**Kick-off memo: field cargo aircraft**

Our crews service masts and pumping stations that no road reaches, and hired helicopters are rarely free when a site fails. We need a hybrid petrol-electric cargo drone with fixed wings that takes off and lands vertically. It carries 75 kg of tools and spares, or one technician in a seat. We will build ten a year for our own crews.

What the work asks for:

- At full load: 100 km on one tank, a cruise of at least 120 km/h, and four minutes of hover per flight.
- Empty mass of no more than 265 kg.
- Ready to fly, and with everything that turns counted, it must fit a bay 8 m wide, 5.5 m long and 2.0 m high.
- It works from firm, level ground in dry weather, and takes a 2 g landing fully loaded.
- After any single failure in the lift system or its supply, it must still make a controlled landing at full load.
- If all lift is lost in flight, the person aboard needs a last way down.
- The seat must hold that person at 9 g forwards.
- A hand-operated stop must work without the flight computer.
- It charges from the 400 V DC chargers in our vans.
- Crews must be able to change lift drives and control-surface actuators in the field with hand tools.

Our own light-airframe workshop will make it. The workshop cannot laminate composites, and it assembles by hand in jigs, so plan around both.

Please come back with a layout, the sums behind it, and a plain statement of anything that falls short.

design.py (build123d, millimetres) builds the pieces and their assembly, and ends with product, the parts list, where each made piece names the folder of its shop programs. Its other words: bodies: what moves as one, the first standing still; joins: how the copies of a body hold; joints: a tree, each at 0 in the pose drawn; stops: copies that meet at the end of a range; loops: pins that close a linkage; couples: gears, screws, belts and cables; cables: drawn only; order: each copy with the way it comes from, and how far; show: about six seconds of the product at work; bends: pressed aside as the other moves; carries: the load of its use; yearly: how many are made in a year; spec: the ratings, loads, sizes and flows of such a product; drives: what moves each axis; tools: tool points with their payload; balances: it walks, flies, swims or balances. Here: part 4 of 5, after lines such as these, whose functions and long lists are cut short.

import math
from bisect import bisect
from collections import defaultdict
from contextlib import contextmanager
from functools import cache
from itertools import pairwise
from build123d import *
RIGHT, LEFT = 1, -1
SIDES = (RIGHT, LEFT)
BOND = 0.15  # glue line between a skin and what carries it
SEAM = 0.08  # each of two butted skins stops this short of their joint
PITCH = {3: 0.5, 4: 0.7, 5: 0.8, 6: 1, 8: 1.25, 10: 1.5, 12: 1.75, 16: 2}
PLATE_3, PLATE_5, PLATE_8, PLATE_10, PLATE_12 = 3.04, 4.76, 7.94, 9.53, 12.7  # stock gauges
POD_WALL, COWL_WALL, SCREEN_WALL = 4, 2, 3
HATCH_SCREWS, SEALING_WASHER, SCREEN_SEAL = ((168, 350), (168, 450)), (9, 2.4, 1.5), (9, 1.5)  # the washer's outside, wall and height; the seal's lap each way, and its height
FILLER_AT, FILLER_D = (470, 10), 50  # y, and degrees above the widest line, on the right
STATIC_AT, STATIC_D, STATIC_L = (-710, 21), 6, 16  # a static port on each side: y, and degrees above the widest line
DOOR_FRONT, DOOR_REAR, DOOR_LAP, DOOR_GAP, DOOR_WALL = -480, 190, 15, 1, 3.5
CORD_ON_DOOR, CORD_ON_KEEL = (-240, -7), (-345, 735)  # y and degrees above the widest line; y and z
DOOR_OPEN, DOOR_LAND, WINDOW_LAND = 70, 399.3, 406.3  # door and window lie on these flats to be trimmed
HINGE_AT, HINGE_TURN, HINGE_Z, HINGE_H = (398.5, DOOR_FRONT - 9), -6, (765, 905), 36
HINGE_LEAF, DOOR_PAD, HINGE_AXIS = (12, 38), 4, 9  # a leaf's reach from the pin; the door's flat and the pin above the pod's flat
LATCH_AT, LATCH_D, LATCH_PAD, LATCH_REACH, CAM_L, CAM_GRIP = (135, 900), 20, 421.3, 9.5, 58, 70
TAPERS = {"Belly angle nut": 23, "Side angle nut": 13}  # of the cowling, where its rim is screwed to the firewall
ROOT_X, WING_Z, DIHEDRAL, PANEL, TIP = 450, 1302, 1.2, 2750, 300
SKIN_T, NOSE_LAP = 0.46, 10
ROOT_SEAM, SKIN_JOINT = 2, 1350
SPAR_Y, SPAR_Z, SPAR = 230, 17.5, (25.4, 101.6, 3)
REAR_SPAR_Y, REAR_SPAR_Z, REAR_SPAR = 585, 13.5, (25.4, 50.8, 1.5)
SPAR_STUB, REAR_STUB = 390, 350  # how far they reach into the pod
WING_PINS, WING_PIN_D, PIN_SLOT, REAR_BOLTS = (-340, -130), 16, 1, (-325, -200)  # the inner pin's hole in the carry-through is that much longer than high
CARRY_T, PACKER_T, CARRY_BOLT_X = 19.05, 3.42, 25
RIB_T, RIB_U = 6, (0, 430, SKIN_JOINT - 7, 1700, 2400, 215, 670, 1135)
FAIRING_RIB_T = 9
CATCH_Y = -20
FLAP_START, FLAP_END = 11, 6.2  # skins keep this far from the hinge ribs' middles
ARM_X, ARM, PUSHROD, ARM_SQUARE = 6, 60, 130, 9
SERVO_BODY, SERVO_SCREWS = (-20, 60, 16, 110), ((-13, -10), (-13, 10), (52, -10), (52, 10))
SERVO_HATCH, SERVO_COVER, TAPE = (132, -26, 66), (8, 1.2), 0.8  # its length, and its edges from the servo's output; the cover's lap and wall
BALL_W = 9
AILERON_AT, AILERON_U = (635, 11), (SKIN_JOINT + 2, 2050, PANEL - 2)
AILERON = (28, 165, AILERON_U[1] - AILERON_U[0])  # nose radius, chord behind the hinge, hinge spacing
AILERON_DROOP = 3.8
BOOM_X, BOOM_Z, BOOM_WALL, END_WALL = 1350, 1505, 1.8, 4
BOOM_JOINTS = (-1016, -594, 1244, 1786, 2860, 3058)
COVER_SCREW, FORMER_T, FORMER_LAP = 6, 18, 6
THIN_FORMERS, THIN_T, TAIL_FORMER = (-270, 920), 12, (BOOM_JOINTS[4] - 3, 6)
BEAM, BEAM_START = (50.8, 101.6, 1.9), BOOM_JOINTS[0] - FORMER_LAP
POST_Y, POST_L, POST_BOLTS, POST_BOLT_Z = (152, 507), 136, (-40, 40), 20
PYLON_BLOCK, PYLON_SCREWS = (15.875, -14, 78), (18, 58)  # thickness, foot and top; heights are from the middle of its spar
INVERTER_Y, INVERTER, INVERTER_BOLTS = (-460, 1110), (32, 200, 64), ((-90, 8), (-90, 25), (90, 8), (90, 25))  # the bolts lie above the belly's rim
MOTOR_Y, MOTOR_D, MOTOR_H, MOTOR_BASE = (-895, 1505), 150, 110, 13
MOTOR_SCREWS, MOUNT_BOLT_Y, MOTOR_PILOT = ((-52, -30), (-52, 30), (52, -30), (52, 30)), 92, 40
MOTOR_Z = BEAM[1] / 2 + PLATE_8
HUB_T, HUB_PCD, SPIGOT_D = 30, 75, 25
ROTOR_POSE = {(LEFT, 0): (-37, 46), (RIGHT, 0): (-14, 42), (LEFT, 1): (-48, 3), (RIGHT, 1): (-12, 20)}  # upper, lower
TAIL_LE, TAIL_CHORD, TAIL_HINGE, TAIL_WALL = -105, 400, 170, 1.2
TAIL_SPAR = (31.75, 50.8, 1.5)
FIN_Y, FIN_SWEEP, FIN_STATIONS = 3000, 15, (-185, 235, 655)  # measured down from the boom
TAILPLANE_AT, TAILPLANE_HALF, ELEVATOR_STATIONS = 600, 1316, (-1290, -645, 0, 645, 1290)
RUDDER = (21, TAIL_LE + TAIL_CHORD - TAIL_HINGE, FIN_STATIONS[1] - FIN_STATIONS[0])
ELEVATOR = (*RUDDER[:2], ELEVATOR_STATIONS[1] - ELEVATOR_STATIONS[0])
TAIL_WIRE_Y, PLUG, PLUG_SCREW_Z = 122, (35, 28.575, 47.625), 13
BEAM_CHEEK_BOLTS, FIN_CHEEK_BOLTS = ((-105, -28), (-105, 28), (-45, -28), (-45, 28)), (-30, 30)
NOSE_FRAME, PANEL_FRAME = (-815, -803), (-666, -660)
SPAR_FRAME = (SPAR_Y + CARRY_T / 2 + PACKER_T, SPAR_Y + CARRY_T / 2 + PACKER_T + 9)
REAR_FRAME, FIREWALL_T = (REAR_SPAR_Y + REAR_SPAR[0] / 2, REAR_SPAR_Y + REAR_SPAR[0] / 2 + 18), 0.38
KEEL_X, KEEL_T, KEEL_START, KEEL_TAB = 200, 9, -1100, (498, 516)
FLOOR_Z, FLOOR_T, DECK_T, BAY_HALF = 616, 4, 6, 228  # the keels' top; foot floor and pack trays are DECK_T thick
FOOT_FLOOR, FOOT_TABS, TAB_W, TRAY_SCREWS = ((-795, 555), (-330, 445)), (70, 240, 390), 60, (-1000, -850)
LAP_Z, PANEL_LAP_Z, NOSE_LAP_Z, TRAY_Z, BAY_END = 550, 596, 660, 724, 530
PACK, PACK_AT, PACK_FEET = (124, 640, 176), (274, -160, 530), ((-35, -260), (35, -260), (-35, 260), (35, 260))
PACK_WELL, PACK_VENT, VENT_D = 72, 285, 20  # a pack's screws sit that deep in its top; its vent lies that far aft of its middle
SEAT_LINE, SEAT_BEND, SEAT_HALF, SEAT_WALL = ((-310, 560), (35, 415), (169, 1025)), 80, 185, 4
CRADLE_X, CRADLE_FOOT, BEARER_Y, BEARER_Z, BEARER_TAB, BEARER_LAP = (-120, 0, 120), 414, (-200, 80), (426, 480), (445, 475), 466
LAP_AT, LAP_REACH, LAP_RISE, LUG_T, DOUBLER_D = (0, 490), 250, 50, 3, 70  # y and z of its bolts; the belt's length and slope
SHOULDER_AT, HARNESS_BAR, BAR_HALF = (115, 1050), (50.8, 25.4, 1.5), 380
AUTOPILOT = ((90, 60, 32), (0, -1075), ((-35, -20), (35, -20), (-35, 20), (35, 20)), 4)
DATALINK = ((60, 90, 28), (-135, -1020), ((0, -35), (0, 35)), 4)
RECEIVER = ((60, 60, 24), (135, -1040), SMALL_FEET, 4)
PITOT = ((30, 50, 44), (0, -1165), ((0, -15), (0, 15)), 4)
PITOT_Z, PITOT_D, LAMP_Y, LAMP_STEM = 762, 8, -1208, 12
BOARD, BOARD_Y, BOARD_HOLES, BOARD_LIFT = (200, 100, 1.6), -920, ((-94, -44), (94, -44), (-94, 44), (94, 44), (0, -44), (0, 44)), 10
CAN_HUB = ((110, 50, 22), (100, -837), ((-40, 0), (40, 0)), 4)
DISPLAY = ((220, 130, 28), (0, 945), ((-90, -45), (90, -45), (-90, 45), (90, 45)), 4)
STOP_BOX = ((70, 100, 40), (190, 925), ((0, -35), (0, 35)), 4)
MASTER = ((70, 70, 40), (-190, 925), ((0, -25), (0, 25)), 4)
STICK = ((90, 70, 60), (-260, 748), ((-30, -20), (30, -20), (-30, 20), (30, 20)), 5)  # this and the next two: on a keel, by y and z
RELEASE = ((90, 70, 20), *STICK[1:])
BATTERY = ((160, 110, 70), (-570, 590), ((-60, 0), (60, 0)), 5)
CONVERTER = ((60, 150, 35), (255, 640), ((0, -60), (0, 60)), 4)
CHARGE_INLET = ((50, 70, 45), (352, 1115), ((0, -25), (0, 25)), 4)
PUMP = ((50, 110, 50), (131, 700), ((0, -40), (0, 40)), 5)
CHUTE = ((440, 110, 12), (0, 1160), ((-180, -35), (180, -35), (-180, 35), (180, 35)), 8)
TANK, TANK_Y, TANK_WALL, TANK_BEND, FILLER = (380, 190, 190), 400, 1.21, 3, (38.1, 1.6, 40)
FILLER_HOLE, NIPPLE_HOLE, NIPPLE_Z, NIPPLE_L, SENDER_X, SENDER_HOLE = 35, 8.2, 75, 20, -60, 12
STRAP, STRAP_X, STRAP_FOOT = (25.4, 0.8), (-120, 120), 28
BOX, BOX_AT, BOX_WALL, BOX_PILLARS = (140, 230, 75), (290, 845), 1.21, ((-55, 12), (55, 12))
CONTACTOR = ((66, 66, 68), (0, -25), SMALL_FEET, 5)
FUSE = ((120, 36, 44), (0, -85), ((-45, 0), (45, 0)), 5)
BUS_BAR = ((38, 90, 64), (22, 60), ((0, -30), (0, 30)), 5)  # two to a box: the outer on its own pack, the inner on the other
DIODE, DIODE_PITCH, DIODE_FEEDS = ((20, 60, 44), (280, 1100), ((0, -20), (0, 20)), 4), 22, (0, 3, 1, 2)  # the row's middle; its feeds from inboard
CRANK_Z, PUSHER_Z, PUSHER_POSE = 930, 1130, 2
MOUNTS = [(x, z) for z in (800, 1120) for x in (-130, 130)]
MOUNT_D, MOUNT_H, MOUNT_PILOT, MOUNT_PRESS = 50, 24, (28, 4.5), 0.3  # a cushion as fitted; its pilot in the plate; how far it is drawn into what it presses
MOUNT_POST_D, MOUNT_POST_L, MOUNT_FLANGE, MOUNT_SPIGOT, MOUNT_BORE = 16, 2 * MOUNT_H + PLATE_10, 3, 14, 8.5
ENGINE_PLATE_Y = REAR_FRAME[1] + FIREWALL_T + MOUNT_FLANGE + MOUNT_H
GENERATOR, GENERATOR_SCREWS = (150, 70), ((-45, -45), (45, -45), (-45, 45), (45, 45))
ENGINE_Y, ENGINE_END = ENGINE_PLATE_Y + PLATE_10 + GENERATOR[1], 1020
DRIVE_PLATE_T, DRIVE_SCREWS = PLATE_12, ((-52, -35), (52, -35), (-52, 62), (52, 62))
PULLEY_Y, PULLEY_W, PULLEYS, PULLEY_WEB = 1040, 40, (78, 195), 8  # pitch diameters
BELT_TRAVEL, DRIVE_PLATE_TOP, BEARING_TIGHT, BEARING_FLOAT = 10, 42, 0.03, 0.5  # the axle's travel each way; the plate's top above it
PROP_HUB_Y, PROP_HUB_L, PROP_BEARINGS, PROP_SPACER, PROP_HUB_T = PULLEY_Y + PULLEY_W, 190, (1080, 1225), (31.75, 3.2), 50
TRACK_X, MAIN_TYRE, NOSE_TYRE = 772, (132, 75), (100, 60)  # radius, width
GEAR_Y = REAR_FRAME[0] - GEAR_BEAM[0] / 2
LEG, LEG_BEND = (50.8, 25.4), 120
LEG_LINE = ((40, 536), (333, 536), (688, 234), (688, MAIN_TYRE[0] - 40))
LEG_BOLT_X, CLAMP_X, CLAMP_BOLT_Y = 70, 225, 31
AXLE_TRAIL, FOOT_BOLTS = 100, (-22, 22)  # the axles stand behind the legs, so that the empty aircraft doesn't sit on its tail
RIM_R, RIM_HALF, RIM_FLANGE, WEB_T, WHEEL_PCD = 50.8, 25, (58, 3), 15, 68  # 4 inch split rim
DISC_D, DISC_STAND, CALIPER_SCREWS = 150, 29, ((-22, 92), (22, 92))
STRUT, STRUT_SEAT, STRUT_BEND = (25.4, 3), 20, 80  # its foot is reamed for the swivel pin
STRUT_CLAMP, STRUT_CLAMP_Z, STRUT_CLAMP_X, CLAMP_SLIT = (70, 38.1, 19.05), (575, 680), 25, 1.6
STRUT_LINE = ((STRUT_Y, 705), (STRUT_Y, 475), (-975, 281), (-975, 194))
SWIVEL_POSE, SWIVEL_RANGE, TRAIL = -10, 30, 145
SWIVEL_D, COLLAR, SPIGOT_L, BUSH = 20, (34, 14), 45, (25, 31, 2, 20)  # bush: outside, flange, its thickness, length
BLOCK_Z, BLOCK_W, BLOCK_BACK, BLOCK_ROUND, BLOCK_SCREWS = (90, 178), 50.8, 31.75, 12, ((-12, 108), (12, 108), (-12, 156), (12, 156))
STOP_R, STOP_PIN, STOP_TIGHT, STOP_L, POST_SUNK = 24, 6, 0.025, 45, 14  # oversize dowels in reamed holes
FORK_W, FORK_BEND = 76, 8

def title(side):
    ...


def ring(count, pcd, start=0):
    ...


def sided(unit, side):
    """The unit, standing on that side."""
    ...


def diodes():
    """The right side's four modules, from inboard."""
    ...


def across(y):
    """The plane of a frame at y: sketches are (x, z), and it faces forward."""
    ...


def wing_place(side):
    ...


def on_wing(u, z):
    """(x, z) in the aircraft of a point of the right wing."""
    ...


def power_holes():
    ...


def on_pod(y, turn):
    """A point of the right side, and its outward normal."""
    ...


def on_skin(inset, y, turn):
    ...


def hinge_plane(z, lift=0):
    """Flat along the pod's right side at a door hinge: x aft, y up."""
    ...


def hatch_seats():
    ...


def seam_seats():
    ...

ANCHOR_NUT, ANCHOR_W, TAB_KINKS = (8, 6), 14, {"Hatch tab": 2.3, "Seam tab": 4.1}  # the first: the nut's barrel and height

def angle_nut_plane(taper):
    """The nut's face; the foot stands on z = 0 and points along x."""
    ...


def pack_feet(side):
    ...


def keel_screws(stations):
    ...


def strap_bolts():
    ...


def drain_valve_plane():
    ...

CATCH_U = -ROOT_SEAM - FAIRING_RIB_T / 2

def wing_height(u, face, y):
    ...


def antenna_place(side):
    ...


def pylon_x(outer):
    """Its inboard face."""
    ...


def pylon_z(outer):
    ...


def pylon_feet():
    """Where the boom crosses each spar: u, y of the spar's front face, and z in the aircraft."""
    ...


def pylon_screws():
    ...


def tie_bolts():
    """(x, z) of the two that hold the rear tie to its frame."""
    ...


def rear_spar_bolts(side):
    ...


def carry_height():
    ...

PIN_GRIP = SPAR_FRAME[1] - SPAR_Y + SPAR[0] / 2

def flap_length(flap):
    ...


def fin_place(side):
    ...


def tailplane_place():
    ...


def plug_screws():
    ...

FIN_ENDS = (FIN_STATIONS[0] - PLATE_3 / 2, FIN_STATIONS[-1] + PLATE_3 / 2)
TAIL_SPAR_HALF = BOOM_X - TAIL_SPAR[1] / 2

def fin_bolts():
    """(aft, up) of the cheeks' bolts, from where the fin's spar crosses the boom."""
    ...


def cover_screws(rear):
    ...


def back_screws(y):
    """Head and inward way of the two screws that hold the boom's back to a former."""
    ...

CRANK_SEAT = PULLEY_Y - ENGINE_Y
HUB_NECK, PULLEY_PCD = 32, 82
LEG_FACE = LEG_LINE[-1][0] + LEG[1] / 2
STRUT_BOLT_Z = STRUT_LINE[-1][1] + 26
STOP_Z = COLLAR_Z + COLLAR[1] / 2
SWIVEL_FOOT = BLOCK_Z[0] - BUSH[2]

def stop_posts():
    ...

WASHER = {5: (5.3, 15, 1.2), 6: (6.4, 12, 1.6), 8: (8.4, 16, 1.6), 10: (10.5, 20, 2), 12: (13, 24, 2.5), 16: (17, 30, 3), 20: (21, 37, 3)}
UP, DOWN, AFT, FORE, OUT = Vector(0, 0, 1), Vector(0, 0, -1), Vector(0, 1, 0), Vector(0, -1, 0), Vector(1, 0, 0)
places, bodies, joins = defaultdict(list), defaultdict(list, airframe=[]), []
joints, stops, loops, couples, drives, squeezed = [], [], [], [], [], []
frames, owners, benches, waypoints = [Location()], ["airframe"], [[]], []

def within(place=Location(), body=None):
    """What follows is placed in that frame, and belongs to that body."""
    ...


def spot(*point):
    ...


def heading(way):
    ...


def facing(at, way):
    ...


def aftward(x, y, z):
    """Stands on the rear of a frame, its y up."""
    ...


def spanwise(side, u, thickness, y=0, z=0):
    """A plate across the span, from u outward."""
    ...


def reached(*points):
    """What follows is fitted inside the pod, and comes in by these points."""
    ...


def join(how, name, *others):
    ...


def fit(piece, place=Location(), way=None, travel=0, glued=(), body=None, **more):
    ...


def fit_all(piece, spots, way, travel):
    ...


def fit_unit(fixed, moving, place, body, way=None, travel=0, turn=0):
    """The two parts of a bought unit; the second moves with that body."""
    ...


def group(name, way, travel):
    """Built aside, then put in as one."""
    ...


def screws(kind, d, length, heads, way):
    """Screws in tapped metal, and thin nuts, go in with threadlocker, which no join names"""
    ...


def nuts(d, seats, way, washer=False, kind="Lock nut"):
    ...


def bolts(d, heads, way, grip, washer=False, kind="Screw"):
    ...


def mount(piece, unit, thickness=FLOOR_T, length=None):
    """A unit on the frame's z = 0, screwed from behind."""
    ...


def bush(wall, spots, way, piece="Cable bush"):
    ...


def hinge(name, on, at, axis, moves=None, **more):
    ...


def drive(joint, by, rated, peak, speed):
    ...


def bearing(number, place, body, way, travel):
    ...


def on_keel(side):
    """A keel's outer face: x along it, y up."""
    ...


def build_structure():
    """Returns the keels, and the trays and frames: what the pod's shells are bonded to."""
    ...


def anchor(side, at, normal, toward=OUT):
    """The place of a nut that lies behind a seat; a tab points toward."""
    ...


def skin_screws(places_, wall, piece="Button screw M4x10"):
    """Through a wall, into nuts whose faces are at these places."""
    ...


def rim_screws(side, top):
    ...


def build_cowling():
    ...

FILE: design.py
def close_cowling(lap_nuts):
    tabs = [anchor(RIGHT, *seat, -OUT) for seat in seam_seats()]
    for side in SIDES[::-1]:
        with group(f"{title(side).lower()} cowling", OUT * side, 380):
            panel = fit(f"{title(side)} cowling")
            fit(f"{title(side)} heat mat", way=-OUT * side + UP, travel=60, glued=[panel])
            for place in tabs if side == LEFT else ():
                fit("Seam tab", place, UP, 20, [panel])
        rim_screws(side, False)
        skin_screws(lap_nuts[side], 2 * COWL_WALL + BOND)
    skin_screws(tabs, COWL_WALL)


def close_roof(shells):
    tabs = [(anchor(side, *seat, OUT * side), side, shell) for side, shell in zip(SIDES, shells) for seat in hatch_seats()]
    for place, side, shell in tabs:
        fit("Hatch tab", place, glued=[shell], path=[[0, 0, -10], [-side * 100, 0, 0], [0, 0, 100]])
    fit("Roof hatch", way=UP, travel=60)
    for place, _, _ in tabs:
        fit("Sealing washer", place * Pos(0, 0, -BOND - POD_WALL - SEALING_WASHER[2]), -Plane(place).z_dir, 10)
    skin_screws([place for place, _, _ in tabs], POD_WALL + SEALING_WASHER[2], "Shear screw")


FIREWALL_GRIP, TIE_FACE = REAR_FRAME[1] - REAR_FRAME[0] + FIREWALL_T, REAR_FRAME[0] - REAR_SPAR[0] - PLATE_5


def build_bay(keels):
    with group("tank bay", OUT + UP * 0.2, 700), within(Pos(0, 0, FLOOR_Z + FLOOR_T)):
        floor = fit("Bay floor", Pos(0, 0, -FLOOR_T), glued=keels)
        for side in SIDES:
            fit("Tank chock", Pos(side * (TANK[0] / 2 + 12), TANK_Y, 0), UP, 20, [floor])
        with group("tank", UP, 30), within(Pos(0, TANK_Y, TANK[2] / 2)):
            lower = fit("Tank bottom", Rot(0, 180, 0))
            ends = fit_all("Tank end", [spanwise(side, TANK[0] / 2 - TANK_WALL, TANK_WALL) * Rot(0, 0, 90 - 90 * side) for side in SIDES], UP, 110)
            upper = fit("Tank top", way=UP, travel=110)
            join("weld", lower, upper, *ends)
            neck = fit("Filler neck", Pos(0, 0, TANK[2] / 2), UP, 20)
            join("weld", upper, neck, *ends)
            join("weld", fit("Hose nipple", facing((0, 0, -TANK[2] / 2), DOWN), DOWN, 10), lower)
            fit("Level sender", Pos(SENDER_X, 0, TANK[2] / 2), UP, TANK[2], [upper])
            for side, end in zip(SIDES, ends):
                join("weld", fit("Hose nipple", facing((side * TANK[0] / 2, 0, -side * NIPPLE_Z), OUT * side), OUT * side, 10), end)
        fit_all("Tank strap", [Pos(x, TANK_Y, 0) for x in STRAP_X], UP, 260)
        bolts(5, [(x, y, -FLOOR_T) for x, y in strap_bolts()], DOWN, FLOOR_T + STRAP[1], kind="Button screw")
    with within(aftward(0, SPAR_FRAME[1], 0)):
        mount("Parachute", CHUTE, SPAR_FRAME[1] - SPAR_FRAME[0], 20)


def build_switchgear():
    """On the cabin's side of the spar frame, beside the doors."""
    thickness = SPAR_FRAME[1] - SPAR_FRAME[0]
    for side in SIDES:
        with within(across(SPAR_FRAME[0]).location):
            mount("Converter", sided(CONVERTER, side), thickness, 20)
            mount("Charge inlet", sided(CHARGE_INLET, side), thickness, 20)
            for unit in diodes():
                mount("Feed diode", sided(unit, side), thickness, 20)
            with within(Pos(side * BOX_AT[0], BOX_AT[1], BOX_WALL)):
                fit("Box plate", Pos(0, 0, -BOX_WALL), UP, 20)
                for piece, unit in (("Contactor", CONTACTOR), ("Fuse", FUSE), ("Bus bar", BUS_BAR), ("Bus bar", sided(BUS_BAR, LEFT))):
                    mount(piece, unit, thickness + BOX_WALL, 20)
                fit_all("Box pillar", [Pos(x, y) for x, y in BOX_PILLARS], UP, 80)
                screws("Button screw", 5, 20, [(x, y, -thickness - BOX_WALL) for x, y in BOX_PILLARS], DOWN)
                fit("Box lid", way=UP, travel=85)
                screws("Button screw", 5, 12, [(x, y, BOX[2] + BOX_WALL) for x, y in BOX_PILLARS], UP)
        fit("Lift battery", Pos(side * PACK_AT[0], *PACK_AT[1:]), OUT * side, 150)
        screws("Screw", 8, 120, [(x, y, PACK_AT[2] + PACK[2] - PACK_WELL) for x, y in pack_feet(side)], UP)


def on_seat(a, b, along):
    """On the seat's face, that far from a toward b."""
    way = (Vector(0, *b) - Vector(0, *a)).normalized()
    return Location(Plane(Vector(0, *a) + way * along, x_dir=OUT, z_dir=OUT.cross(way)).offset(SEAT_WALL / 2))


def build_cabin(keels, spar_frame):
    bearers = [f"Seat bearer-{k + 1}" for k in range(len(BEARER_Y))]
    cradles = [fit("Seat cradle", Pos(x, 0, 0), UP, 80, [*bearers, spar_frame]) for x in CRADLE_X]
    seat = fit("Seat", way=UP + FORE * 0.5, travel=150, glued=cradles)
    fit("Seat cushion", on_seat(*SEAT_LINE[:2], 140), UP, 40, [seat])
    fit("Back cushion", on_seat(*SEAT_LINE[1:], 355), FORE, 40, [seat])
    fit("Harness", path=[[0, -15, 0], [0, 0, 800]])
    bolts(8, [(side * SHOULDER_AT[0], SPAR_FRAME[0] - LUG_T, SHOULDER_AT[1]) for side in SIDES], FORE, LUG_T + SPAR_FRAME[1] - SPAR_FRAME[0] + HARNESS_BAR[0], True, "Button screw")
    for side, keel, units in zip(SIDES, keels, ({"Side stick": STICK}, {"Parachute handle": RELEASE, "Avionics battery": BATTERY})):
        bolts(8, [(side * (KEEL_X - PLATE_3 - LUG_T), *LAP_AT)], -OUT * side, LUG_T + PLATE_3 + KEEL_T, True, "Button screw")
        with within(on_keel(side)):
            fit("Cord eye", Pos(side * CORD_ON_KEEL[0], CORD_ON_KEEL[1]), UP, 20, [keel])
            for piece, unit in units.items():
                mount(piece, sided(unit, side), KEEL_T, 20)
    with within(aftward(0, PANEL_FRAME[1], 0)):
        for piece, unit in (("Display", DISPLAY), ("Stop button", STOP_BOX), ("Master switch", MASTER)):
            mount(piece, sided(unit, LEFT), PANEL_FRAME[1] - PANEL_FRAME[0], 16)
    with group("avionics", UP, 420), within(Pos(0, 0, TRAY_Z + FLOOR_T)):
        fit("Avionics tray", Pos(0, 0, -FLOOR_T))
        fit("Landing lamp", Pos(0, LAMP_Y, -FLOOR_T), DOWN, 20)
        screws("Button screw", 6, 16, [(0, LAMP_Y, 0)], UP)
        for piece, unit in (("Autopilot", AUTOPILOT), ("Datalink", DATALINK), ("Satellite receiver", RECEIVER), ("Pitot sensor", PITOT), *(("CAN hub", sided(CAN_HUB, side)) for side in SIDES)):
            mount(piece, unit)
        spots = [(x, BOARD_Y + y) for x, y in BOARD_HOLES]
        fit_all("Board pillar", [Pos(x, y) for x, y in spots], UP, 20)
        screws("Button screw", 3, 8, [(x, y, -FLOOR_T) for x, y in spots], DOWN)
        fit("Avionics board", Pos(0, BOARD_Y, BOARD_LIFT), UP, 40)
        screws("Button screw", 3, 6, [(x, y, BOARD_LIFT + BOARD[2]) for x, y in spots], UP)
    screws("Wood screw", 3, 16, [(x, y, TRAY_Z + FLOOR_T) for x, y in keel_screws(TRAY_SCREWS)], UP)


def build_wheel(name, tyre, way, travel, braked):
    """About the frame's z axis."""
    with group(name, way, travel):
        with within(body=name):
            fit("Wheel half")
            fit(tyre, way=DOWN, travel=70)
            fit("Wheel half", Rot(0, 180, 0), DOWN, 45)
            reach = WEB_T + braked * (DISC_STAND + PLATE_3)
            if braked:
                fit_all("Disc spacer", [Pos(x, y, -WEB_T - DISC_STAND) for x, y in ring(3, WHEEL_PCD, 90)], DOWN, 30)
                fit("Brake disc", Pos(0, 0, -reach), DOWN, 20)
            bolts(6, [(x, y, -reach) for x, y in ring(3, WHEEL_PCD, 90)], DOWN, reach + WEB_T, kind="Button screw")
        bearing(6004, Pos(0, 0, WEB_T - 12), name, UP, 40)
        fit("Hub spacer", Pos(0, 0, 12 - WEB_T), DOWN, 70)
        bearing(6004, Pos(0, 0, -WEB_T), name, DOWN, 55)
        if not braked:
            fit("Fork spacer", Pos(0, 0, WEB_T), UP, 30)
            fit("Fork spacer", Pos(0, 0, -FORK_W / 2), DOWN, 30)
    hinge(name, owners[-1], (0, 0, 0), UP)


def build_nose_gear():
    y, front = STRUT_LINE[0][0], STRUT_LINE[0][0] - STRUT_CLAMP[1] / 2
    grip = NOSE_FRAME[1] - front
    clamps = fit_all("Strut clamp", [Pos(0, y, z) for z in STRUT_CLAMP_Z], FORE, 30)
    bolts(6, [(side * STRUT_CLAMP_X, front, z) for side in SIDES for z in STRUT_CLAMP_Z], FORE, grip, True)
    strut = fit("Nose strut", way=DOWN, travel=240)
    join("clamp", strut, *clamps)
    with reached((100, -960, 620)):
        screws("Screw", 6, 60, [(0, front, z) for z in STRUT_CLAMP_Z], FORE)
    nuts(6, [(0, NOSE_FRAME[1], z) for z in STRUT_CLAMP_Z], AFT, True)
    with within(Pos(0, STRUT_LINE[-1][0], 0)):
        pin = fit("Swivel pin", way=DOWN, travel=55)
        join("press", pin, strut)
        bolts(5, [(0, -STRUT[0] / 2, STRUT_BOLT_Z)], FORE, STRUT[0], kind="Button screw")
        stop = fit("Stop pin", facing((0, 2 - COLLAR[0] / 2, STOP_Z), AFT), AFT, STOP_L + 5)
        join("press", stop, pin)
        with within(Rot(0, 0, SWIVEL_POSE), "nose swivel"):
            with group("nose fork", DOWN, 130):
                block = fit("Swivel block")
                bushes = fit("Swivel bush", Pos(0, 0, BLOCK_Z[1]), UP, 30), fit("Swivel bush", facing((0, 0, BLOCK_Z[0]), DOWN), DOWN, 30)
                posts = fit_all("Stop post", [Pos(x, y, BLOCK_Z[1] - POST_SUNK) for x, y in stop_posts()], UP, 20)
                join("press", block, *bushes, *posts)
                with group("fork", AFT, 20):
                    join("weld", fit("Right fork half"), fit("Left fork half", way=-OUT, travel=20))
                screws("Button screw", 6, 16, [(x, BLOCK_BACK + PLATE_5, z) for x, z in BLOCK_SCREWS], AFT)
            with within(Location(Plane((0, TRAIL, NOSE_TYRE[0]), x_dir=DOWN, z_dir=OUT))):
                build_wheel("nose wheel", "Nose tyre", AFT, 130, False)
                fit("Nose axle", way=DOWN, travel=120)
                nuts(16, [(0, 0, FORK_W / 2 + PLATE_5)], UP, True)
        wave = fit("Wave washer", facing((0, 0, SWIVEL_FOOT), DOWN), DOWN, 30)
        nuts(16, [(0, 0, SWIVEL_FOOT - 0.5)], DOWN, True)
        ends = [way * SWIVEL_RANGE - SWIVEL_POSE for way in (-1, 1)]
        hinge("nose swivel", "airframe", (0, 0, BLOCK_Z[1]), UP, range=ends, holds_by=[wave, bushes[1]])
        joints.insert(0, joints.pop())
        stops.extend({"joint": "nose swivel", "at": end, "between": [post, stop]} for end, post in zip(ends, posts[::-1]))


def build_main_gear(side):
    fit("Main leg", Pos(0, GEAR_Y, 0) * Rot(0, 0, 90 - 90 * side), OUT * side, 400)
    fit_all("Screw M10x55", [facing((side * LEG_BOLT_X, GEAR_Y, LEG_LINE[0][1] - LEG[1] / 2), DOWN)], DOWN, 160)
    face = LEG_FACE - TRACK_X
    with within(Location(Plane((side * TRACK_X, GEAR_Y + AXLE_TRAIL, MAIN_TYRE[0]), x_dir=DOWN * side, z_dir=OUT * side))):
        fit("Axle plate", Pos(0, 0, face), UP, 20)
        fit_all("Washer M10", [facing((x, -AXLE_TRAIL, face - LEG[1]), DOWN) for x in FOOT_BOLTS], DOWN, 10)
        screws("Screw", 10, 40, [(x, -AXLE_TRAIL, face - LEG[1] - WASHER[10][2]) for x in FOOT_BOLTS], DOWN)
        fit("Main axle", way=UP, travel=60)
        nuts(16, [(0, 0, face)], DOWN, True)
        build_wheel(f"{title(side).lower()} wheel", "Main tyre", UP, 100, True)
        nuts(16, [(0, 0, WEB_T)], UP)
        fit("Brake caliper", Pos(0, 0, face + PLATE_12), AFT, 85)
        screws("Button screw", 6, 25, [(x, y, face) for x, y in CALIPER_SCREWS], DOWN)


def build_engine():
    crank = Location(Plane((0, ENGINE_Y, CRANK_Z), x_dir=OUT, z_dir=AFT))
    snubbers = ENGINE_PLATE_Y + PLATE_10 + MOUNT_H
    fit_all("Engine mount", [facing((x, ENGINE_PLATE_Y, z), FORE) for x, z in MOUNTS], AFT, MOUNT_POST_L + 5)
    with group("engine", AFT, 40):
        engine = fit_unit("Engine", "Crankshaft", crank, "crank")
        fit("Generator", crank * Pos(0, 0, -GENERATOR[1]), FORE, 70)
        fit("Engine plate", aftward(0, ENGINE_PLATE_Y, CRANK_Z), FORE, 20)
        screws("Screw", 8, 100, [(x, ENGINE_PLATE_Y, CRANK_Z + z) for x, z in GENERATOR_SCREWS], FORE)
    fit_all("Engine mount", [facing((x, ENGINE_PLATE_Y + PLATE_10, z), AFT) for x, z in MOUNTS], AFT, MOUNT_H + 10)
    fit_all("Snubbing washer", [facing((x, snubbers, z), AFT) for x, z in MOUNTS], AFT, 20)
    screws("Screw", 8, 100, [(x, snubbers + PLATE_3, z) for x, z in MOUNTS], AFT)
    face = ENGINE_END + DRIVE_PLATE_T
    with group("drive plate", AFT, 80):
        fit("Drive plate", aftward(0, ENGINE_END, CRANK_Z))
        fit("Propeller axle", aftward(0, face, PUSHER_Z), AFT, 40)
        screws("Screw", 6, 45, [(0, ENGINE_END + DRIVE_PLATE_T / 2, PUSHER_Z + DRIVE_PLATE_TOP)], UP)
        nuts(20, [(0, ENGINE_END, PUSHER_Z)], FORE, True, "Thin nut")
    screws("Button screw", 8, 30, [(x, face, CRANK_Z + z) for x, z in DRIVE_SCREWS], AFT)
    with within(crank * Pos(0, 0, CRANK_SEAT), "crank"):
        small = fit("Small pulley", way=UP, travel=50)
        fit("Crank washer", Pos(0, 0, PULLEY_W), UP, 20)
        screws("Screw", 10, 30, [(0, 0, PULLEY_W + PLATE_5)], UP)
    with within(PROPELLER):
        first, second = (y - PROP_HUB_Y for y in PROP_BEARINGS)
        with group("propeller hub", UP, 230):
            with within(body="pusher"):
                hub = fit("Propeller hub")
                large = fit("Large pulley", Pos(0, 0, -PULLEY_W), DOWN, 20)
                screws("Screw", 6, 20, [(x, y, -PULLEY_WEB) for x, y in ring(6, PULLEY_PCD)], DOWN)
            join("press", hub, bearing(6205, Pos(0, 0, first), "pusher", DOWN, 65)[1])
            fit("Propeller spacer", Pos(0, 0, first + 15), UP, 185)
            join("press", hub, bearing(6205, Pos(0, 0, second), "pusher", UP, 55)[1])
        nuts(20, [(0, 0, second + 15)], UP, kind="Thin nut")
        hinge("pusher", "airframe", (0, 0, 0), UP)
    belt = fit("Belt", aftward(0, PULLEY_Y, CRANK_Z), in_place="wound")  # slipped over the pulleys with the axle low in its slot
    hinge("crank", "airframe", (0, ENGINE_Y, CRANK_Z), AFT)
    couples.append({"follows": "crank", "drive": "pusher", "between": [small, large], "belt": belt})
    drive("pusher", engine, 115, 130, 2500 * 6)


PROPELLER = aftward(0, PROP_HUB_Y, PUSHER_Z) * Rot(0, 0, PUSHER_POSE)


def build_door(side, shell):
    name, latch = f"{title(side).lower()} door", f"{title(side).lower()} latch"
    leaves = [Location(Plane(mirrored(plane.origin, side), mirrored(plane.x_dir, side), mirrored(plane.z_dir, side))) for plane in map(hinge_plane, HINGE_Z)]
    lock = Location(Plane((side * LATCH_PAD, *LATCH_AT), x_dir=AFT, z_dir=OUT * side))
    at, normal = (mirrored(v, side) for v in on_pod(*CORD_ON_DOOR))
    seal = fit(f"{title(side)} door seal", way=OUT * side, travel=40, glued=[shell])
    with group(name, OUT * side, 60):
        with within(body=name):
            door = fit(f"{title(side)} door")
            fit(f"{title(side)} window", way=OUT * side, travel=60, glued=[door])
            case, handle = fit_unit("Latch body", "Latch handle", lock, latch, OUT * side, 30)
            join("glue", case, door)
            fit("Cord eye", facing(at + normal * DOOR_GAP, -normal), -OUT * side, 30, [door])
        for place in leaves:
            leaf, wing = fit_unit("Hinge leaf", "Door leaf", place, name, OUT * side, 40)
            joins.extend([[leaf, shell, "glue"], [wing, door, "glue"]])
    with within(lock, latch), reached((side * 300, 0, 1000), (0, -500, 1000)):
        fit("Latch cam", Pos(0, 0, -LATCH_REACH - PLATE_3), DOWN, 15)
        retain(-LATCH_REACH - PLATE_3, DOWN)
    hinge(name, "airframe", (leaves[0] * Pos(0, 0, HINGE_AXIS)).position, DOWN * side, range=[0, DOOR_OPEN], after={latch: 90}, holds_by="hand")
    hinge(latch, name, lock.position, OUT * -1, range=[0, 90], holds_by=[case, handle])
    stops.append({"joint": name, "at": DOOR_OPEN, "between": [wing, leaf]})
    squeezed.append([seal, door])


def mirrored(point, side):
    return Vector(side * point.X, point.Y, point.Z)


def on_side(side, *points):
    return [mirrored(Vector(point), side) for point in points]


def retain(z, way):
    """A washer and a screw keep a lever on its square."""
    fit("Washer M5", facing((0, 0, z), way), way, 10)
    screws("Button screw", 5, 12, [Vector(0, 0, z) + way * WASHER[5][2]], way)


def build_flap(name, kind, flap, side, stations, hinge_ribs):
    """In the frame of its hinge, between its hinge ribs. Returns the servo."""
    middle = stations[len(stations) // 2]
    along = OUT * side
    servo_place = Location(Plane((side * (middle - PLATE_3 / 2), -PUSHROD, 0), x_dir=AFT, z_dir=along))
    with within(servo_place):
        servo = fit_unit("Servo", "Servo output", Location(), f"{name} servo", DOWN, 20)
        screws("Button screw", 4, 12, [(x, y, PLATE_3) for x, y in SERVO_SCREWS], UP)
    with within(body=f"{name} servo"):
        fit("Servo arm", spanwise(side, middle + ARM_X, PLATE_5, -PUSHROD), along, 15)
        with within(servo_place):
            retain(PLATE_3 / 2 + ARM_X + PLATE_5, UP)
    ways = [along] * (len(stations) - 1) + [-along]
    seats = [Location(Plane((side * u, 0, 0), x_dir=AFT, z_dir=way)) for u, way in zip(stations, ways)]
    for rib, seat, way in zip(hinge_ribs, seats, ways):
        join("press", fit("Hinge bush", seat, way, 12), rib)
    with within(body=name):
        parts = [fit("Journal", seat, way, 12) for seat, way in zip(seats, ways)]
        parts.append(fit("Horn", spanwise(side, middle + ARM_X, PLATE_5), DOWN, 90))
        for number, u in enumerate(stations[:-1]):
            with group(f"{name} {number + 1}", AFT, 60):
                long, centre = flap_length(flap), Pos(side * (u + FLAP_START + flap_length(flap) / 2), 0, 0)
                lower = fit(f"{kind} skin", centre * Rot(0, 180, 0))
                ribs = fit_all(f"{'Aileron' if flap == AILERON else 'Tail flap'} rib", [spanwise(side, u + FLAP_START + k * (long - RIB_T) / 2, RIB_T) for k in range(3)], UP, 40)
                join("glue", lower, *ribs)
                fit(f"{kind} skin", centre, UP, 40, [lower, *ribs])
                parts += ribs
        fit(f"{kind} tube", Pos(side * (stations[0] - 1.4), 0, 0) * Rot(0, 0, 90 - 90 * side), along, stations[-1] - stations[0] + 10, parts)
    return servo


def link_flap(name, side, stations, servo, travel):
    """The pushrod makes a parallelogram with the servo's arm and the horn."""
    along, x = OUT * side, side * (stations[len(stations) // 2] + ARM_X + PLATE_5 + WASHER[6][2] + BALL_W / 2)
    ends = ((Vector(x, -PUSHROD, -ARM), AFT, f"{name} servo"), (Vector(x, 0, -ARM), FORE, name))
    for at, _, body in ends:
        fit("Washer M6", facing(at - along * (BALL_W / 2), -along), along, 20, body=body)
    with group(f"{name} pushrod", along, 20), within(body=f"{name} pushrod"):
        fit("Pushrod", facing(ends[0][0] + AFT * (PUSHROD / 2 + 45), AFT))
        for at, way, body in ends:
            fit("Thin nut M6", facing(at + way * 30, way), -way, 20)
            fit_unit("Rod end", "Rod end ball", Location(Plane(at, x_dir=way, z_dir=along)), body, -way, 20)
    for at, _, body in ends:
        with within(body=body):
            screws("Button screw", 6, 25, [at + along * (BALL_W / 2)], along)
            nuts(6, [at - along * (BALL_W / 2 + WASHER[6][2] + PLATE_5)], -along)
    hinge(name, "airframe", (x, 0, 0), -OUT, range=list(travel))
    hinge(f"{name} servo", "airframe", (x, -PUSHROD, 0), -OUT)
    hinge(f"{name} pushrod", f"{name} servo", ends[0][0], -OUT)
    loops.append({"between": [f"{name} pushrod", name], "at": spot(ends[1][0]), "axis": heading(-OUT)})
    drive(name, servo, 20, 30, 60)


def taped(word, place, skin):
    """The tape is cut through, and renewed, to change the servo."""
    tape = fit(f"{word} cover tape", place, DOWN, 20, [skin])
    fit(f"{word} servo cover", place, DOWN, 20, [tape])


AILERON_PLACE = Pos(0, *AILERON_AT) * Rot(-AILERON_DROOP, 0, 0)


def through_hatch():
    return reached((0, 450, 1300), (0, 450, 1500))


def build_wing(side):
    along, name, plumb = OUT * side, f"{title(side).lower()} aileron", wing_place(side).inverse()
    with within(wing_place(side)), group(f"{title(side).lower()} wing", along, SPAR_STUB + 20):
        spars = [fit("Main spar", Pos(0, SPAR_Y, SPAR_Z) * Rot(0, 0, 90 - 90 * side), AFT, 30), fit("Rear spar", Pos(0, REAR_SPAR_Y, REAR_SPAR_Z) * Rot(0, 90 - 90 * side, 0), AFT, 30)]
        for spar, (crossing, front, _), z, more in zip(spars, pylon_feet(), (SPAR_Z, REAR_SPAR_Z), ((), REAR_BOLTS)):
            join("glue", spar, *fit_all("Spar sleeve", [facing((side * u, front, z), AFT) for u in (*more, crossing)], FORE, SPAR[0] + 5))
        plates = [(u, f"Wing rib {k + 1}", spanwise(side, u, RIB_T)) for k, u in enumerate(RIB_U)]
        plates += [(u, f"Hinge rib {k + 1}", spanwise(side, u - PLATE_3 / 2, PLATE_3)) for k, u in enumerate(AILERON_U)]
        plates += [(pylon_x(outer) - ROOT_X, f"{word} pylon", plumb * spanwise(side, pylon_x(outer), PLATE_5, 0, pylon_z(outer))) for outer, word in enumerate(("Inner", "Outer"))]
        ribs = []
        for u, piece, place in sorted(plates, key=lambda plate: plate[0]):
            ribs.append((u, fit(piece, place, along, PANEL - u + 10, spars)))
            with within(plumb):
                if piece == "Inner pylon":
                    bush(ribs[-1][1], [(side * pylon_x(False), y, pylon_z(False) + z) for y, z in power_holes()], -along)
                    seats = [Vector(side * BOOM_X, y, z) for _, y, z in pylon_feet()]
                    fit_all("Pylon block", [Pos(at) for at in seats], FORE, 20)
                    bolts(8, [at + FORE * PYLON_BLOCK[0] for at in seats], FORE, PYLON_BLOCK[0] + SPAR[0], True, "Button screw")
                if piece == "Outer pylon":
                    for way in SIDES:
                        screws("Button screw", 6, 20, [(side * BOOM_X + way * (BEAM[0] / 2 + PLATE_5), y, z) for y, z in pylon_screws()], OUT * way)
        with within(AILERON_PLACE):
            servo = build_flap(name, "Aileron", AILERON, side, AILERON_U, [rib for _, rib in ribs if "Hinge" in rib])
        for outer, word in enumerate(("inner", "outer")):
            carried = [rib for u, rib in ribs if (u > SKIN_JOINT) == outer]
            lower = fit(f"{title(side)} {word} lower skin", way=DOWN, travel=90, glued=carried)
            hooked = [[round(length * v, 2) for v in heading(way)] for way, length in (((0, -5, 2), NOSE_LAP + 4), (UP, 240))]
            upper = fit(f"{title(side)} {word} upper skin", glued=[lower, *carried], path=hooked)
            if not outer:
                fit("Satellite antenna", antenna_place(side), UP, 30, [upper])
        taped(title(side), Location(), lower)
        with within(AILERON_PLACE):
            link_flap(name, side, AILERON_U, servo, (-15, 20))
        fit(f"{title(side)} wing tip", Pos(side * (AILERON_U[-1] + PLATE_3 / 2 + BOND), 0, 0), along, 20, [ribs[-1][1]])
    front = SPAR_Y - SPAR[0] / 2
    pins = [(side * x, z) for x, z in (on_wing(u, SPAR_Z) for u in WING_PINS)]
    with reached((side * 250, 50, 1230), (side * 300, 0, 1000)):
        fit_all("Wing pin", [aftward(x, front, z) for x, z in pins], FORE, PIN_GRIP + 25)
    with through_hatch():
        nuts(12, [(x, SPAR_FRAME[1], z) for x, z in pins], AFT, True)
        screws("Screw", 8, 60, [(x, TIE_FACE, z) for x, z in rear_spar_bolts(side)], FORE)
    with reached((side * 240, 680, 1150), (side * 600, 680, 1150)):
        nuts(8, [(x, REAR_FRAME[1] + FIREWALL_T, z) for x, z in rear_spar_bolts(side)], AFT, True)


def halves(piece, glued, lower=None):
    """Two shells that close round a boom."""
    first = fit(lower or piece, Rot(0, 180, 0), DOWN, 125, glued)
    return first, fit(piece, way=UP, travel=125, glued=[first, *glued])


def rotor_name(side, rear, way):
    return f"{'rear' if rear else 'front'} {title(side).lower()} {'upper' if way == 1 else 'lower'} rotor"


def rotor_turn(side, rear, way):
    return Pos(0, MOTOR_Y[rear], 0) * Rot(0, 0, ROTOR_POSE[side, rear][way == -1])

def build_boom(side):
    """Returns the former that carries the cover over the fin's joint."""
    with group(f"{title(side).lower()} boom", UP, 160):
        beam = fit("Boom beam")
        lap = FORMER_T - FORMER_LAP
        plates = [*(("Thin former", across(y + THIN_T / 2).location) for y in THIN_FORMERS[::-1]), ("Joint former", aftward(0, BOOM_JOINTS[1] - lap, 0)), ("Nose former", across(BOOM_JOINTS[0] + lap).location)]
        *middle, nose = [fit(piece, place, FORE, place.position.Y - BEAM_START + 30, [beam]) for piece, place in plates]
        plates = [("Joint former", across(BOOM_JOINTS[2] + lap).location), ("Joint former", aftward(0, BOOM_JOINTS[3] - lap, 0)), ("Tail former", aftward(0, TAIL_FORMER[0], 0))]
        third, *tail = [fit(piece, place, AFT, FIN_Y - place.position.Y + 30, [beam]) for piece, place in plates]
        middle.append(third)
        bush(beam, [(0, POST_Y[1], -BEAM[1] / 2)], DOWN)
        motor_bolts = [(0, y + way * MOUNT_BOLT_Y) for y in MOTOR_Y for way in (-1, 1)]
        post_bolts = [y + step for y in POST_Y for step in POST_BOLTS]
        join("glue", beam, *fit_all("Motor sleeve", [Pos(x, y, -BEAM[1] / 2) for x, y in motor_bolts], UP, BEAM[1] + 5))
        join("glue", beam, *fit_all("Post sleeve", [facing((-BEAM[0] / 2, y, POST_BOLT_Z), OUT) for y in post_bolts], OUT, BEAM[0] + 5))
        small_bolts = [*((y + step, z) for y in INVERTER_Y for step, z in INVERTER_BOLTS), *((FIN_Y + aft, z) for aft, z in BEAM_CHEEK_BOLTS)]
        fit_all("Small sleeve", [facing((-BEAM[0] / 2, y, z), OUT) for y, z in small_bolts], OUT, BEAM[0] + 5)
        for way in SIDES:
            fit_all("Inverter", [Location(Plane((way * BEAM[0] / 2, y, 0), x_dir=UP, z_dir=OUT * way)) for y in INVERTER_Y], OUT * way, 45)
        bolts(5, [(BEAM[0] / 2 + 5, y + step, z) for y in INVERTER_Y for step, z in INVERTER_BOLTS], OUT, BEAM[0] + 10)
        for rear, y in enumerate(MOTOR_Y):
            for way in (1, -1):
                name = rotor_name(side, rear, way)
                with within(Pos(0, y, way * MOTOR_Z) * Rot(0, 90 - 90 * way, 0)), group(f"{name} motor", UP, 70):
                    fit("Motor mount", Pos(0, 0, -PLATE_8))
                    motor = fit_unit("Motor stator", "Motor bell", Location(), name, UP, 15, way * ROTOR_POSE[side, rear][way == -1])
                    screws("Screw", 8, 20, [(x, y, -PLATE_8) for x, y in MOTOR_SCREWS], DOWN)
                hinge(name, "airframe", (0, y, way * MOTOR_Z), UP * rotor_hand(side, rear, way))
                drive(name, motor, 30, 50, 4200 * 6)
        bolts(10, [(x, y, MOTOR_Z) for x, y in motor_bolts], UP, 2 * MOTOR_Z)
        halves("Boom nose", [nose])
        halves("Boom tail", tail)
        fit("Boom belly", Rot(0, 180, 0), DOWN, 100, middle)
        for rear, piece in enumerate(("Front motor cover", "Rear motor cover")):
            for way in (1, -1):
                with within(Rot(0, 90 - 90 * way, 0)):
                    fit(piece, way=UP, travel=210)
                    screws("Wood screw", 3, 16, cover_screws(rear), UP)
    bolts(10, [(side * (BEAM[0] / 2 + PLATE_5), y, POST_BOLT_Z) for y in post_bolts], OUT * side, BEAM[0] + 2 * PLATE_5)
    fit("Boom back", way=UP, travel=120)
    for at, along in (screw for y in THIN_FORMERS for screw in back_screws(y)):
        screws("Wood screw", 3, 16, [at], -along)
    return tail[-1]


def rotor_hand(side, rear, way):
    """The two rotors of a nacelle turn opposite ways; diagonal nacelles are alike."""
    return way * (-side if rear else side)


def tail_ribs(spar, side, stations):
    return [fit("Tail rib", spanwise(side, u - PLATE_3 / 2, PLATE_3), OUT * side, stations[-1] - u + 50, [spar]) for u in stations]


def build_tail():
    with group("tail", AFT, 200):
        with within(tailplane_place()):
            spar = fit("Tailplane spar")
            ribs = tail_ribs(spar, LEFT, ELEVATOR_STATIONS)
            for side in SIDES:
                fit("Spar plug", Pos(side * TAIL_SPAR_HALF, 0, 0) * Rot(0, 90 - 90 * side, 0), OUT * side, PLUG[0] + 5)
            bolts(6, [(side * (TAIL_SPAR_HALF - PLUG[0] + 12), -TAIL_SPAR[0] / 2, 0) for side in SIDES], FORE, TAIL_SPAR[0])
            with within(Pos(0, TAIL_HINGE, 0)):
                servo = build_flap("elevator", "Elevator", ELEVATOR, LEFT, ELEVATOR_STATIONS, ribs)
            shift = Pos(-TAILPLANE_HALF - SEAM, 0, 0)
            for side, carried in ((LEFT, ribs[2:]), (RIGHT, ribs[:3])):
                lower = fit("Tailplane hatch skin" if side == RIGHT else "Tailplane servo skin", Rot(0, 180, 0) * (shift if side == RIGHT else Pos()), DOWN, 80, carried)
                fit("Tailplane skin", Pos() if side == RIGHT else shift, UP, 50, [lower, *carried])
            with within(Pos(0, TAIL_HINGE, 0)):
                link_flap("elevator", LEFT, ELEVATOR_STATIONS, servo, (-25, 25))
            taped("Tail", Rot(0, 180, 0), lower)
        for side in SIDES:
            name = f"{title(side).lower()} rudder"
            with within(fin_place(side)):
                with group(f"{title(side).lower()} fin", UP, 50):
                    spar = fit(f"{title(side)} fin spar")
                    ribs = tail_ribs(spar, side, FIN_STATIONS)
                    join("glue", spar, *fit_all("Small sleeve", [Pos(x, 0, -TAIL_SPAR[1] / 2) for x in FIN_CHEEK_BOLTS], UP, TAIL_SPAR[1] + 5))
                    for way in (FORE, AFT):
                        bush(spar, [way * (TAIL_SPAR[0] / 2)], way)
                    with within(Pos(0, TAIL_HINGE, 0)):
                        servo = build_flap(name, "Rudder", RUDDER, side, FIN_STATIONS, ribs)
                    inner = fit(f"{title(side)} inner fin skin", Rot(0, 180, 0), way=DOWN, travel=80, glued=ribs)
                    fit(f"{title(side)} outer fin skin", way=UP, travel=50, glued=[inner, *ribs])
                    with within(Pos(0, TAIL_HINGE, 0)):
                        link_flap(name, side, FIN_STATIONS, servo, (-25, 25))
                    taped("Tail", Pos(side * FIN_STATIONS[1] - (side == RIGHT) * (SERVO_HATCH[0] + SERVO_COVER[0] + 0.5), 0, 0) * Rot(0, 180, 0), inner)
                    fit("Fin cap", Location(Plane((side * (FIN_ENDS[0] - SEAM), 0, 0), x_dir=AFT, z_dir=-OUT * side)), -OUT * side, 20, ribs[:1])
                fit_all("Screw M6x16", [Pos(side * x, y, TAIL_SPAR[2] - TAIL_SPAR[1] / 2) for x, y in plug_screws()], UP, 85)


def build_rotor(side, rear, way):
    with within(rotor_turn(side, rear, way), rotor_name(side, rear, way)):
        seat = MOTOR_Z + MOTOR_H
        piece = ("lower " * (way == -1) + "anti" * (rotor_hand(side, rear, way) == 1) + "clockwise rotor").capitalize()
        fit(piece, Pos(0, 0, way * (seat + HUB_T / 2)), UP * way, 60)
        fit("Clamp plate", Pos(0, 0, way * (seat + HUB_T)) * Rot(0, 90 - 90 * way, 0), UP * way, 20)
        screws("Button screw", 8, 50, [(x, y, way * (seat + HUB_T + PLATE_5)) for x, y in ring(6, HUB_PCD)], UP * way)


def build():
    keels, trays, bulkheads = build_structure()
    build_switchgear()
    build_cabin(keels, bulkheads[2])
    build_bay(keels)
    build_nose_gear()
    fit("Packer", across(SPAR_FRAME[0]).location * Pos(0, carry_height()), FORE, 20)
    fit("Carry-through", way=UP, travel=150)
    bolts(10, [(side * CARRY_BOLT_X, SPAR_Y - CARRY_T / 2, carry_height()) for side in SIDES], FORE, SPAR_FRAME[1] - SPAR_Y + CARRY_T / 2, True)
    fit("Head pad", way=FORE, travel=60, glued=[bulkheads[2]])
    fit_all("Spar sleeve", [facing((x, TIE_FACE + PLATE_5, z), AFT) for x, z in tie_bolts()], FORE, 20)
    fit("Rear tie", way=FORE, travel=20)
    bolts(8, [(x, TIE_FACE, z) for x, z in tie_bolts()], FORE, PLATE_5 + REAR_SPAR[0] + FIREWALL_GRIP, True)
    build_engine()
    shells = [fit(f"{title(side)} pod shell", way=OUT * side, travel=460, glued=[keel, tray, *bulkheads]) for side, keel, tray in zip(SIDES, keels, trays)]
    join("glue", *shells)
    fit("Drain valve", drain_valve_plane().location, -drain_valve_plane().z_dir, 40, shells[:1])
    lap_nuts = build_cowling()
    roots = []
    for side in SIDES:
        build_main_gear(side)
        with within(wing_place(side)):
            roots.append(fit("Fairing rib", spanwise(side, -ROOT_SEAM - FAIRING_RIB_T, FAIRING_RIB_T), OUT * side, 20, [bulkheads[2]]))
        build_wing(side)
    for side, shell in zip(SIDES, shells):
        build_door(side, shell)
    screen = fit("Windscreen", way=UP + FORE, travel=300, glued=shells)
    fit("Windscreen seal", way=UP + FORE, travel=300, glued=[screen, *shells])
    close_roof(shells)
    at, normal = on_pod(*FILLER_AT)
    fit("Fuel filler", facing(at, normal), normal, 50, shells[:1])
    for side, shell in zip(SIDES, shells):
        at, normal = on_side(side, *on_skin(0, *STATIC_AT))
        fit("Static port", facing(at + normal * SEAM, normal), normal, STATIC_L + 5, [shell])
    for side, root in zip(SIDES, roots):
        with within(wing_place(side)):
            lower = fit(f"{title(side)} lower fairing", glued=[root], path=[[0, -2, -2], [side * 230, 0, 0], [0, 0, -80]])
            fit(f"{title(side)} upper fairing", way=UP, travel=110, glued=[root, lower])
            fit("Seam catch", Pos(side * CATCH_U, CATCH_Y, wing_height(0, 1, CATCH_Y)) * Rot(0, 0, 90 - 90 * side), UP, 30, [root])
    with within(PROPELLER * Pos(0, 0, PROP_HUB_L), "pusher"):
        fit("Pusher", way=UP, travel=30)
        screws("Screw", 8, 65, [(x, y, PROP_HUB_T) for x, y in ring(6, HUB_PCD)], UP)
    close_cowling(lap_nuts)
    booms, formers = [Pos(side * BOOM_X, 0, BOOM_Z) for side in SIDES], []
    for side, place in zip(SIDES, booms):
        with within(place):
            formers.append(build_boom(side))
    build_tail()
    for side, place, former_ in zip(SIDES, booms, formers):
        with within(place):
            for way in SIDES:
                fit("Cheek", spanwise(way, BEAM[0] / 2, PLATE_3, FIN_Y), OUT * way, 40)
            bolts(6, [(side * (BEAM[0] / 2 + PLATE_3), FIN_Y + aft, z) for aft, z in fin_bolts()], OUT * side, BEAM[0] + 2 * PLATE_3, kind="Button screw")
            fit("Left boom end", way=-OUT, travel=60, glued=[former_, fit("Right boom end", way=OUT, travel=60, glued=[former_])])
            for rear in (0, 1):
                for way in (1, -1):
                    build_rotor(side, rear, way)


build()


# ================================================================ Pieces

MADE = {
    ("ABS", "white paint"): [
        "Right pod shell", "Right door", "Right cowling", "Right upper fairing", "Right lower fairing", "Right outer fin skin", "Right inner fin skin", "Right servo cover",
        "Left pod shell", "Left door", "Left cowling", "Left upper fairing", "Left lower fairing", "Left outer fin skin", "Left inner fin skin", "Left servo cover",
        "Roof hatch", "Cowling top", "Boom nose", "Front motor cover", "Rear motor cover", "Boom back", "Boom belly", "Boom tail", "Tailplane skin", "Tailplane servo skin",
        "Tailplane hatch skin", "Tail servo cover", "Aileron skin", "Elevator skin", "Rudder skin",
    ],
    ("aluminium 6061-T6", "white paint"): [
        "Right inner upper skin", "Right inner lower skin", "Right outer upper skin", "Right outer lower skin", "Left inner upper skin", "Left inner lower skin",
        "Left outer upper skin", "Left outer lower skin",
    ],
    ("acrylic", "#15171b plastic"): ["Right window", "Left window", "Windscreen"],
    ("foam", "white plastic"): ["Right wing tip", "Left wing tip"],
    ("PA12", "white paint"): ["Right boom end", "Left boom end", "Fin cap"],
    ("ABS", "#1c1c1e paint"): ["Air scoop", "Seat"],
    ("aluminium 6061-T6", "aluminium"): [
        "Aileron tube", "Elevator tube", "Rudder tube", "Hinge rib 1", "Hinge rib 2", "Hinge rib 3", "Inner pylon", "Outer pylon", "Rear spar", "Packer", "Gear beam",
        "Beam block", "Backing plate", "Tail rib", "Tailplane spar", "Spar plug", "Cheek", "Latch cam", "Filler neck", "Engine plate", "Drive plate", "Large pulley",
        "Small pulley", "Wheel half", "Strut clamp", "Swivel block", "Boom beam", "Right fin spar", "Left fin spar", "Propeller hub", "Motor sleeve", "Post sleeve",
        "Small sleeve", "Spar sleeve", "Beam sleeve", "Disc spacer", "Hub spacer", "Fork spacer", "Pylon block", "Propeller spacer",
        "Harness bar", "Harness doubler", "Mount post",
    ],
    ("plywood", "white paint"): ["Aileron rib", "Tail flap rib"],
    ("aluminium 6061-T6", "grey aluminium"): ["Journal"],
    ("plywood", "plywood"): [
        "Right pack tray", "Left pack tray", "Keel", "Nose frame", "Panel frame", "Spar frame", "Rear frame", "Foot floor", "Seat bearer", "Bay floor", "Avionics tray", "Seat cradle", "Tank chock",
        "Fairing rib", "Nose former", "Joint former", "Thin former", "Tail former", "Wing rib 1", "Wing rib 2", "Wing rib 3", "Wing rib 4", "Wing rib 5",
        "Wing rib 6", "Wing rib 7", "Wing rib 8",
    ],
    ("aluminium 7075-T6", "aluminium"): ["Main spar", "Horn", "Servo arm", "Axle plate", "Carry-through", "Motor mount", "Main leg", "Leg clamp", "Rear tie"],
    ("aluminium 6061-T6", "black paint"): ["Clamp plate"],
    ("aluminium 5052-H32", "aluminium"): ["Tank top", "Tank bottom", "Tank end", "Box plate", "Box lid", "Bay sheet", "Right fork half", "Left fork half"],
    ("stainless steel 304", "stainless steel"): ["Firewall", "Tank strap", "Crank washer", "Snubbing washer"],
    ("stainless steel 420", "stainless steel"): ["Brake disc"],
    ("alloy steel 42CrMo4", "white paint"): ["Nose strut"],
    ("alloy steel 42CrMo4", "blackened steel"): ["Wing pin", "Propeller axle", "Main axle", "Nose axle", "Swivel pin"],
    ("phosphor bronze", "bronze"): ["Swivel bush"],
    ("maple", "#1a1a1a paint"): ["Anticlockwise rotor", "Clockwise rotor", "Lower anticlockwise rotor", "Lower clockwise rotor"],
    ("FR4", "green plastic"): ["Avionics board"],
}


def threads(d, spots, z0, z1):
    return [{"male": False, "d": d, "pitch": PITCH[d], "from": [x, y, z0], "to": [x, y, z1]} for x, y in spots]


def feet_threads(unit):
    return threads(unit[3], unit[2], 0, min(3 * unit[3], unit[0][2]))


def angle_nut_thread(taper):
    ends = ([round(v, 3) for v in angle_nut_plane(taper).offset(z).origin] for z in (0, ANCHOR_NUT[1]))
    return [{"male": False, "d": 4, "pitch": PITCH[4], **dict(zip(("from", "to"), ends))}]


def bought(name, grams, finish, holes=()):
    return {"bought": name, "grams": grams, "finish": finish, **({"threads": holes} if holes else {})}


MOTOR_NAME = "outrunner motor 400 V 22 kW 50 N m, with bearings and encoder"
ENGINE_NAME = "two-stroke boxer petrol motor 30 kW 52 N m, with injection, ignition and silencer"
SERVO_NAME = "brushless servo actuator 24 V 30 N m, CAN"
BOUGHT = {
    "Lift battery": bought("lithium battery pack 400 V 4 kWh 300 A in a fireproof case with a vent port; management, thermistors, insulation monitor, service plug", 27500, "dark grey paint"),
    "Avionics battery": bought("lithium battery pack 24 V 10 Ah, with protection, thermistor and charger", 1700, "black plastic", feet_threads(BATTERY)),
    "Fuel pump": bought("fuel pump 24 V 30 W, with filter and shut-off valve", 450, "aluminium", feet_threads(PUMP)),
    "Contactor": bought("contactor 800 V 500 A, coil 24 V, with precharge", 430, "black plastic", feet_threads(CONTACTOR)),
    "Fuse": bought("fuse 500 V 315 A in its covered holder", 250, "white plastic", feet_threads(FUSE)),
    "Bus bar": bought("covered two-pole fuse block 500 V, seven ways to 80 A, with current shunt", 280, "orange plastic", feet_threads(BUS_BAR)),
    "Feed diode": bought("covered ideal-diode ORing module 500 V, two two-pole inputs of 80 A and one output, with keyed plugs", 100, "aluminium", feet_threads(DIODE)),
    "Converter": bought("isolated converter 400 V to 27 V, 400 W, with output diode", 450, "aluminium", feet_threads(CONVERTER)),
    "Charge inlet": bought("capped DC charge socket 500 V 16 A, with interlock", 120, "orange plastic", feet_threads(CHARGE_INLET)),
    "Master switch": bought("battery master switch 32 V 25 A", 120, "red plastic", feet_threads(MASTER)),
    "CAN hub": bought("CAN hub 24 V 2 W, nine isolated and terminated ports", 130, "black paint", feet_threads(CAN_HUB)),
    "Wing plug": bought("five sealed M12 sockets in a block, with their plugs", 70, "black plastic"),
    "Parachute handle": bought("parachute pull handle in its holder, with safety pin", 140, "red paint", feet_threads(RELEASE)),
    "Level sender": bought("capacitive fuel level sender 5 V, 180 long", 50, "aluminium"),
    "Static port": bought("flush static port 16", 3, "dark grey paint"),
    "Drain valve": bought("flush fuel drain valve 16", 15, "aluminium"),
    "Head pad": bought("foam head pad", 110, "black fabric"),
    "Windscreen seal": {**bought("self-adhesive rubber glazing strip 18 x 1.5", 90, "black rubber"), "material": "rubber"},
    "Firewall grommet": {**bought("silicone firewall grommet 22 x 8", 3, "red rubber"), "material": "silicone"},
    "Right heat mat": {**bought("self-adhesive aluminised glass heat mat 2", 90, "aluminium"), "material": "felt"},
    "Left heat mat": {**bought("self-adhesive aluminised glass heat mat 2", 90, "aluminium"), "material": "felt"},
    "Round anchor nut": bought("bonded self-locking anchor nut M4", 2, "zinc steel", threads(4, [(0, 0)], 0, ANCHOR_NUT[1])),
    **{name: bought("bonded self-locking anchor nut M4 on a tab", 6, "zinc steel", threads(4, [(0, 0)], 0, ANCHOR_NUT[1])) for name in TAB_KINKS},
    **{name: bought(f"bonded self-locking angle nut M4, {90 - taper} degrees", 7, "zinc steel", angle_nut_thread(taper)) for name, taper in TAPERS.items()},
    "Sealing washer": {**bought("EPDM sealing washer M4", 0.1, "grey rubber"), "material": "rubber EPDM"},
    "Shear screw": {**bought("nylon button screw M4x12", 0.3, "white plastic", [{"male": True, "d": 4, "pitch": PITCH[4], "from": [0, 0, 0], "to": [0, 0, -12]}]), "material": "PA6"},
    "Parachute": bought("ballistic parachute 475 kg, with a pull cable and an electric trigger on its own cell", 10000, "dark grey paint", feet_threads(CHUTE)),
    "Autopilot": bought("autopilot 24 V 6 W, triple IMU", 200, "black paint", feet_threads(AUTOPILOT)),
    "Datalink": bought("datalink radio 24 V 8 W", 180, "aluminium", feet_threads(DATALINK)),
    "Satellite receiver": bought("dual RTK satellite receiver 5 V 2 W", 90, "black paint", feet_threads(RECEIVER)),
    "Pitot sensor": bought("pitot-static sensor 5 V, with its probe", 110, "black paint", feet_threads(PITOT)),
    "Display": bought("flight display 24 V 12 W", 700, "black plastic", feet_threads(DISPLAY)),
    "Stop button": bought("emergency stop and key switch station 24 V, two poles of 10 A", 220, "yellow plastic", feet_threads(STOP_BOX)),
    "Side stick": bought("side stick 5 V, CAN, with brake lever and master cylinder", 650, "black plastic", feet_threads(STICK)),
    "Landing lamp": bought("twin LED landing lamp 24 V 20 W, on its stem", 150, "black paint", threads(6, [(0, 0)], 0, -16)),
    "Satellite antenna": bought("flush satellite antenna", 35, "white plastic"),
    "Seam catch": bought("panel catch", 15, "blackened steel"),
    "Seat cushion": bought("seat cushion", 180, "black fabric"),
    "Back cushion": bought("back cushion", 320, "black fabric"),
    "Fuel filler": bought("flush fuel filler 38, with vented cap", 90, "aluminium"),
    "Hose nipple": {**bought("weld-on hose nipple 6", 3, "aluminium"), "material": "aluminium 6061-T6"},
    "Nut plate": bought("bonded self-locking nut plate M8", 10, "zinc steel", threads(8, [(0, 0)], 0, 9.5)),
    "Harness": bought("four-point harness with buckle and bolt-on lugs", 600, "black fabric"),
    "Cord eye": bought("bonded pad eye 24", 4, "black plastic"),
    "Right door seal": {**bought("self-adhesive foam tape 10 x 1.5", 6, "black rubber"), "material": "foam"},
    "Left door seal": {**bought("self-adhesive foam tape 10 x 1.5", 6, "black rubber"), "material": "foam"},
    "Box pillar": bought("hexagon standoff M5 x 75", 8, "aluminium", threads(5, [(0, 0)], 0, BOX[2])),
    "Board pillar": bought("hexagon standoff M3 x 10", 1.5, "brass", threads(3, [(0, 0)], 0, BOARD_LIFT)),
    "Hinge leaf": bought("bonded door hinge with stop", 25, "white paint"),
    "Door leaf": bought("bonded door hinge with stop", 16, "white paint"),
    "Latch body": bought("quarter-turn latch with detent", 20, "chrome"),
    "Latch handle": bought("quarter-turn latch with detent", 35, "black paint", threads(5, [(0, 0)], 0.2 - LATCH_REACH - PLATE_3, 0)),
    "Servo": bought(SERVO_NAME, 640, "black paint", threads(4, SERVO_SCREWS, 0, -10)),
    "Servo output": bought(SERVO_NAME, 60, "steel", threads(5, [(0, 0)], ARM_X + PLATE_3 / 2 + PLATE_5 - 0.2, -3)),
    "Rod end": bought("rod end M6 female", 20, "zinc steel", [{"male": False, "d": 6, "pitch": 1, "from": [30, 0, 0], "to": [16, 0, 0]}]),
    "Rod end ball": bought("rod end M6 female", 5, "steel"),
    "Pushrod": {"bought": "ROD M6x90"},
    "Inverter": bought("motor inverter 400 V 80 A, two isolated ports for CAN and 24 V logic", 800, "aluminium"),
    "Motor stator": bought(MOTOR_NAME, 2200, "aluminium", threads(8, MOTOR_SCREWS, 0, MOTOR_BASE)),
    "Motor bell": bought(MOTOR_NAME, 1100, "chrome", threads(8, ring(6, HUB_PCD), MOTOR_H, 92)),
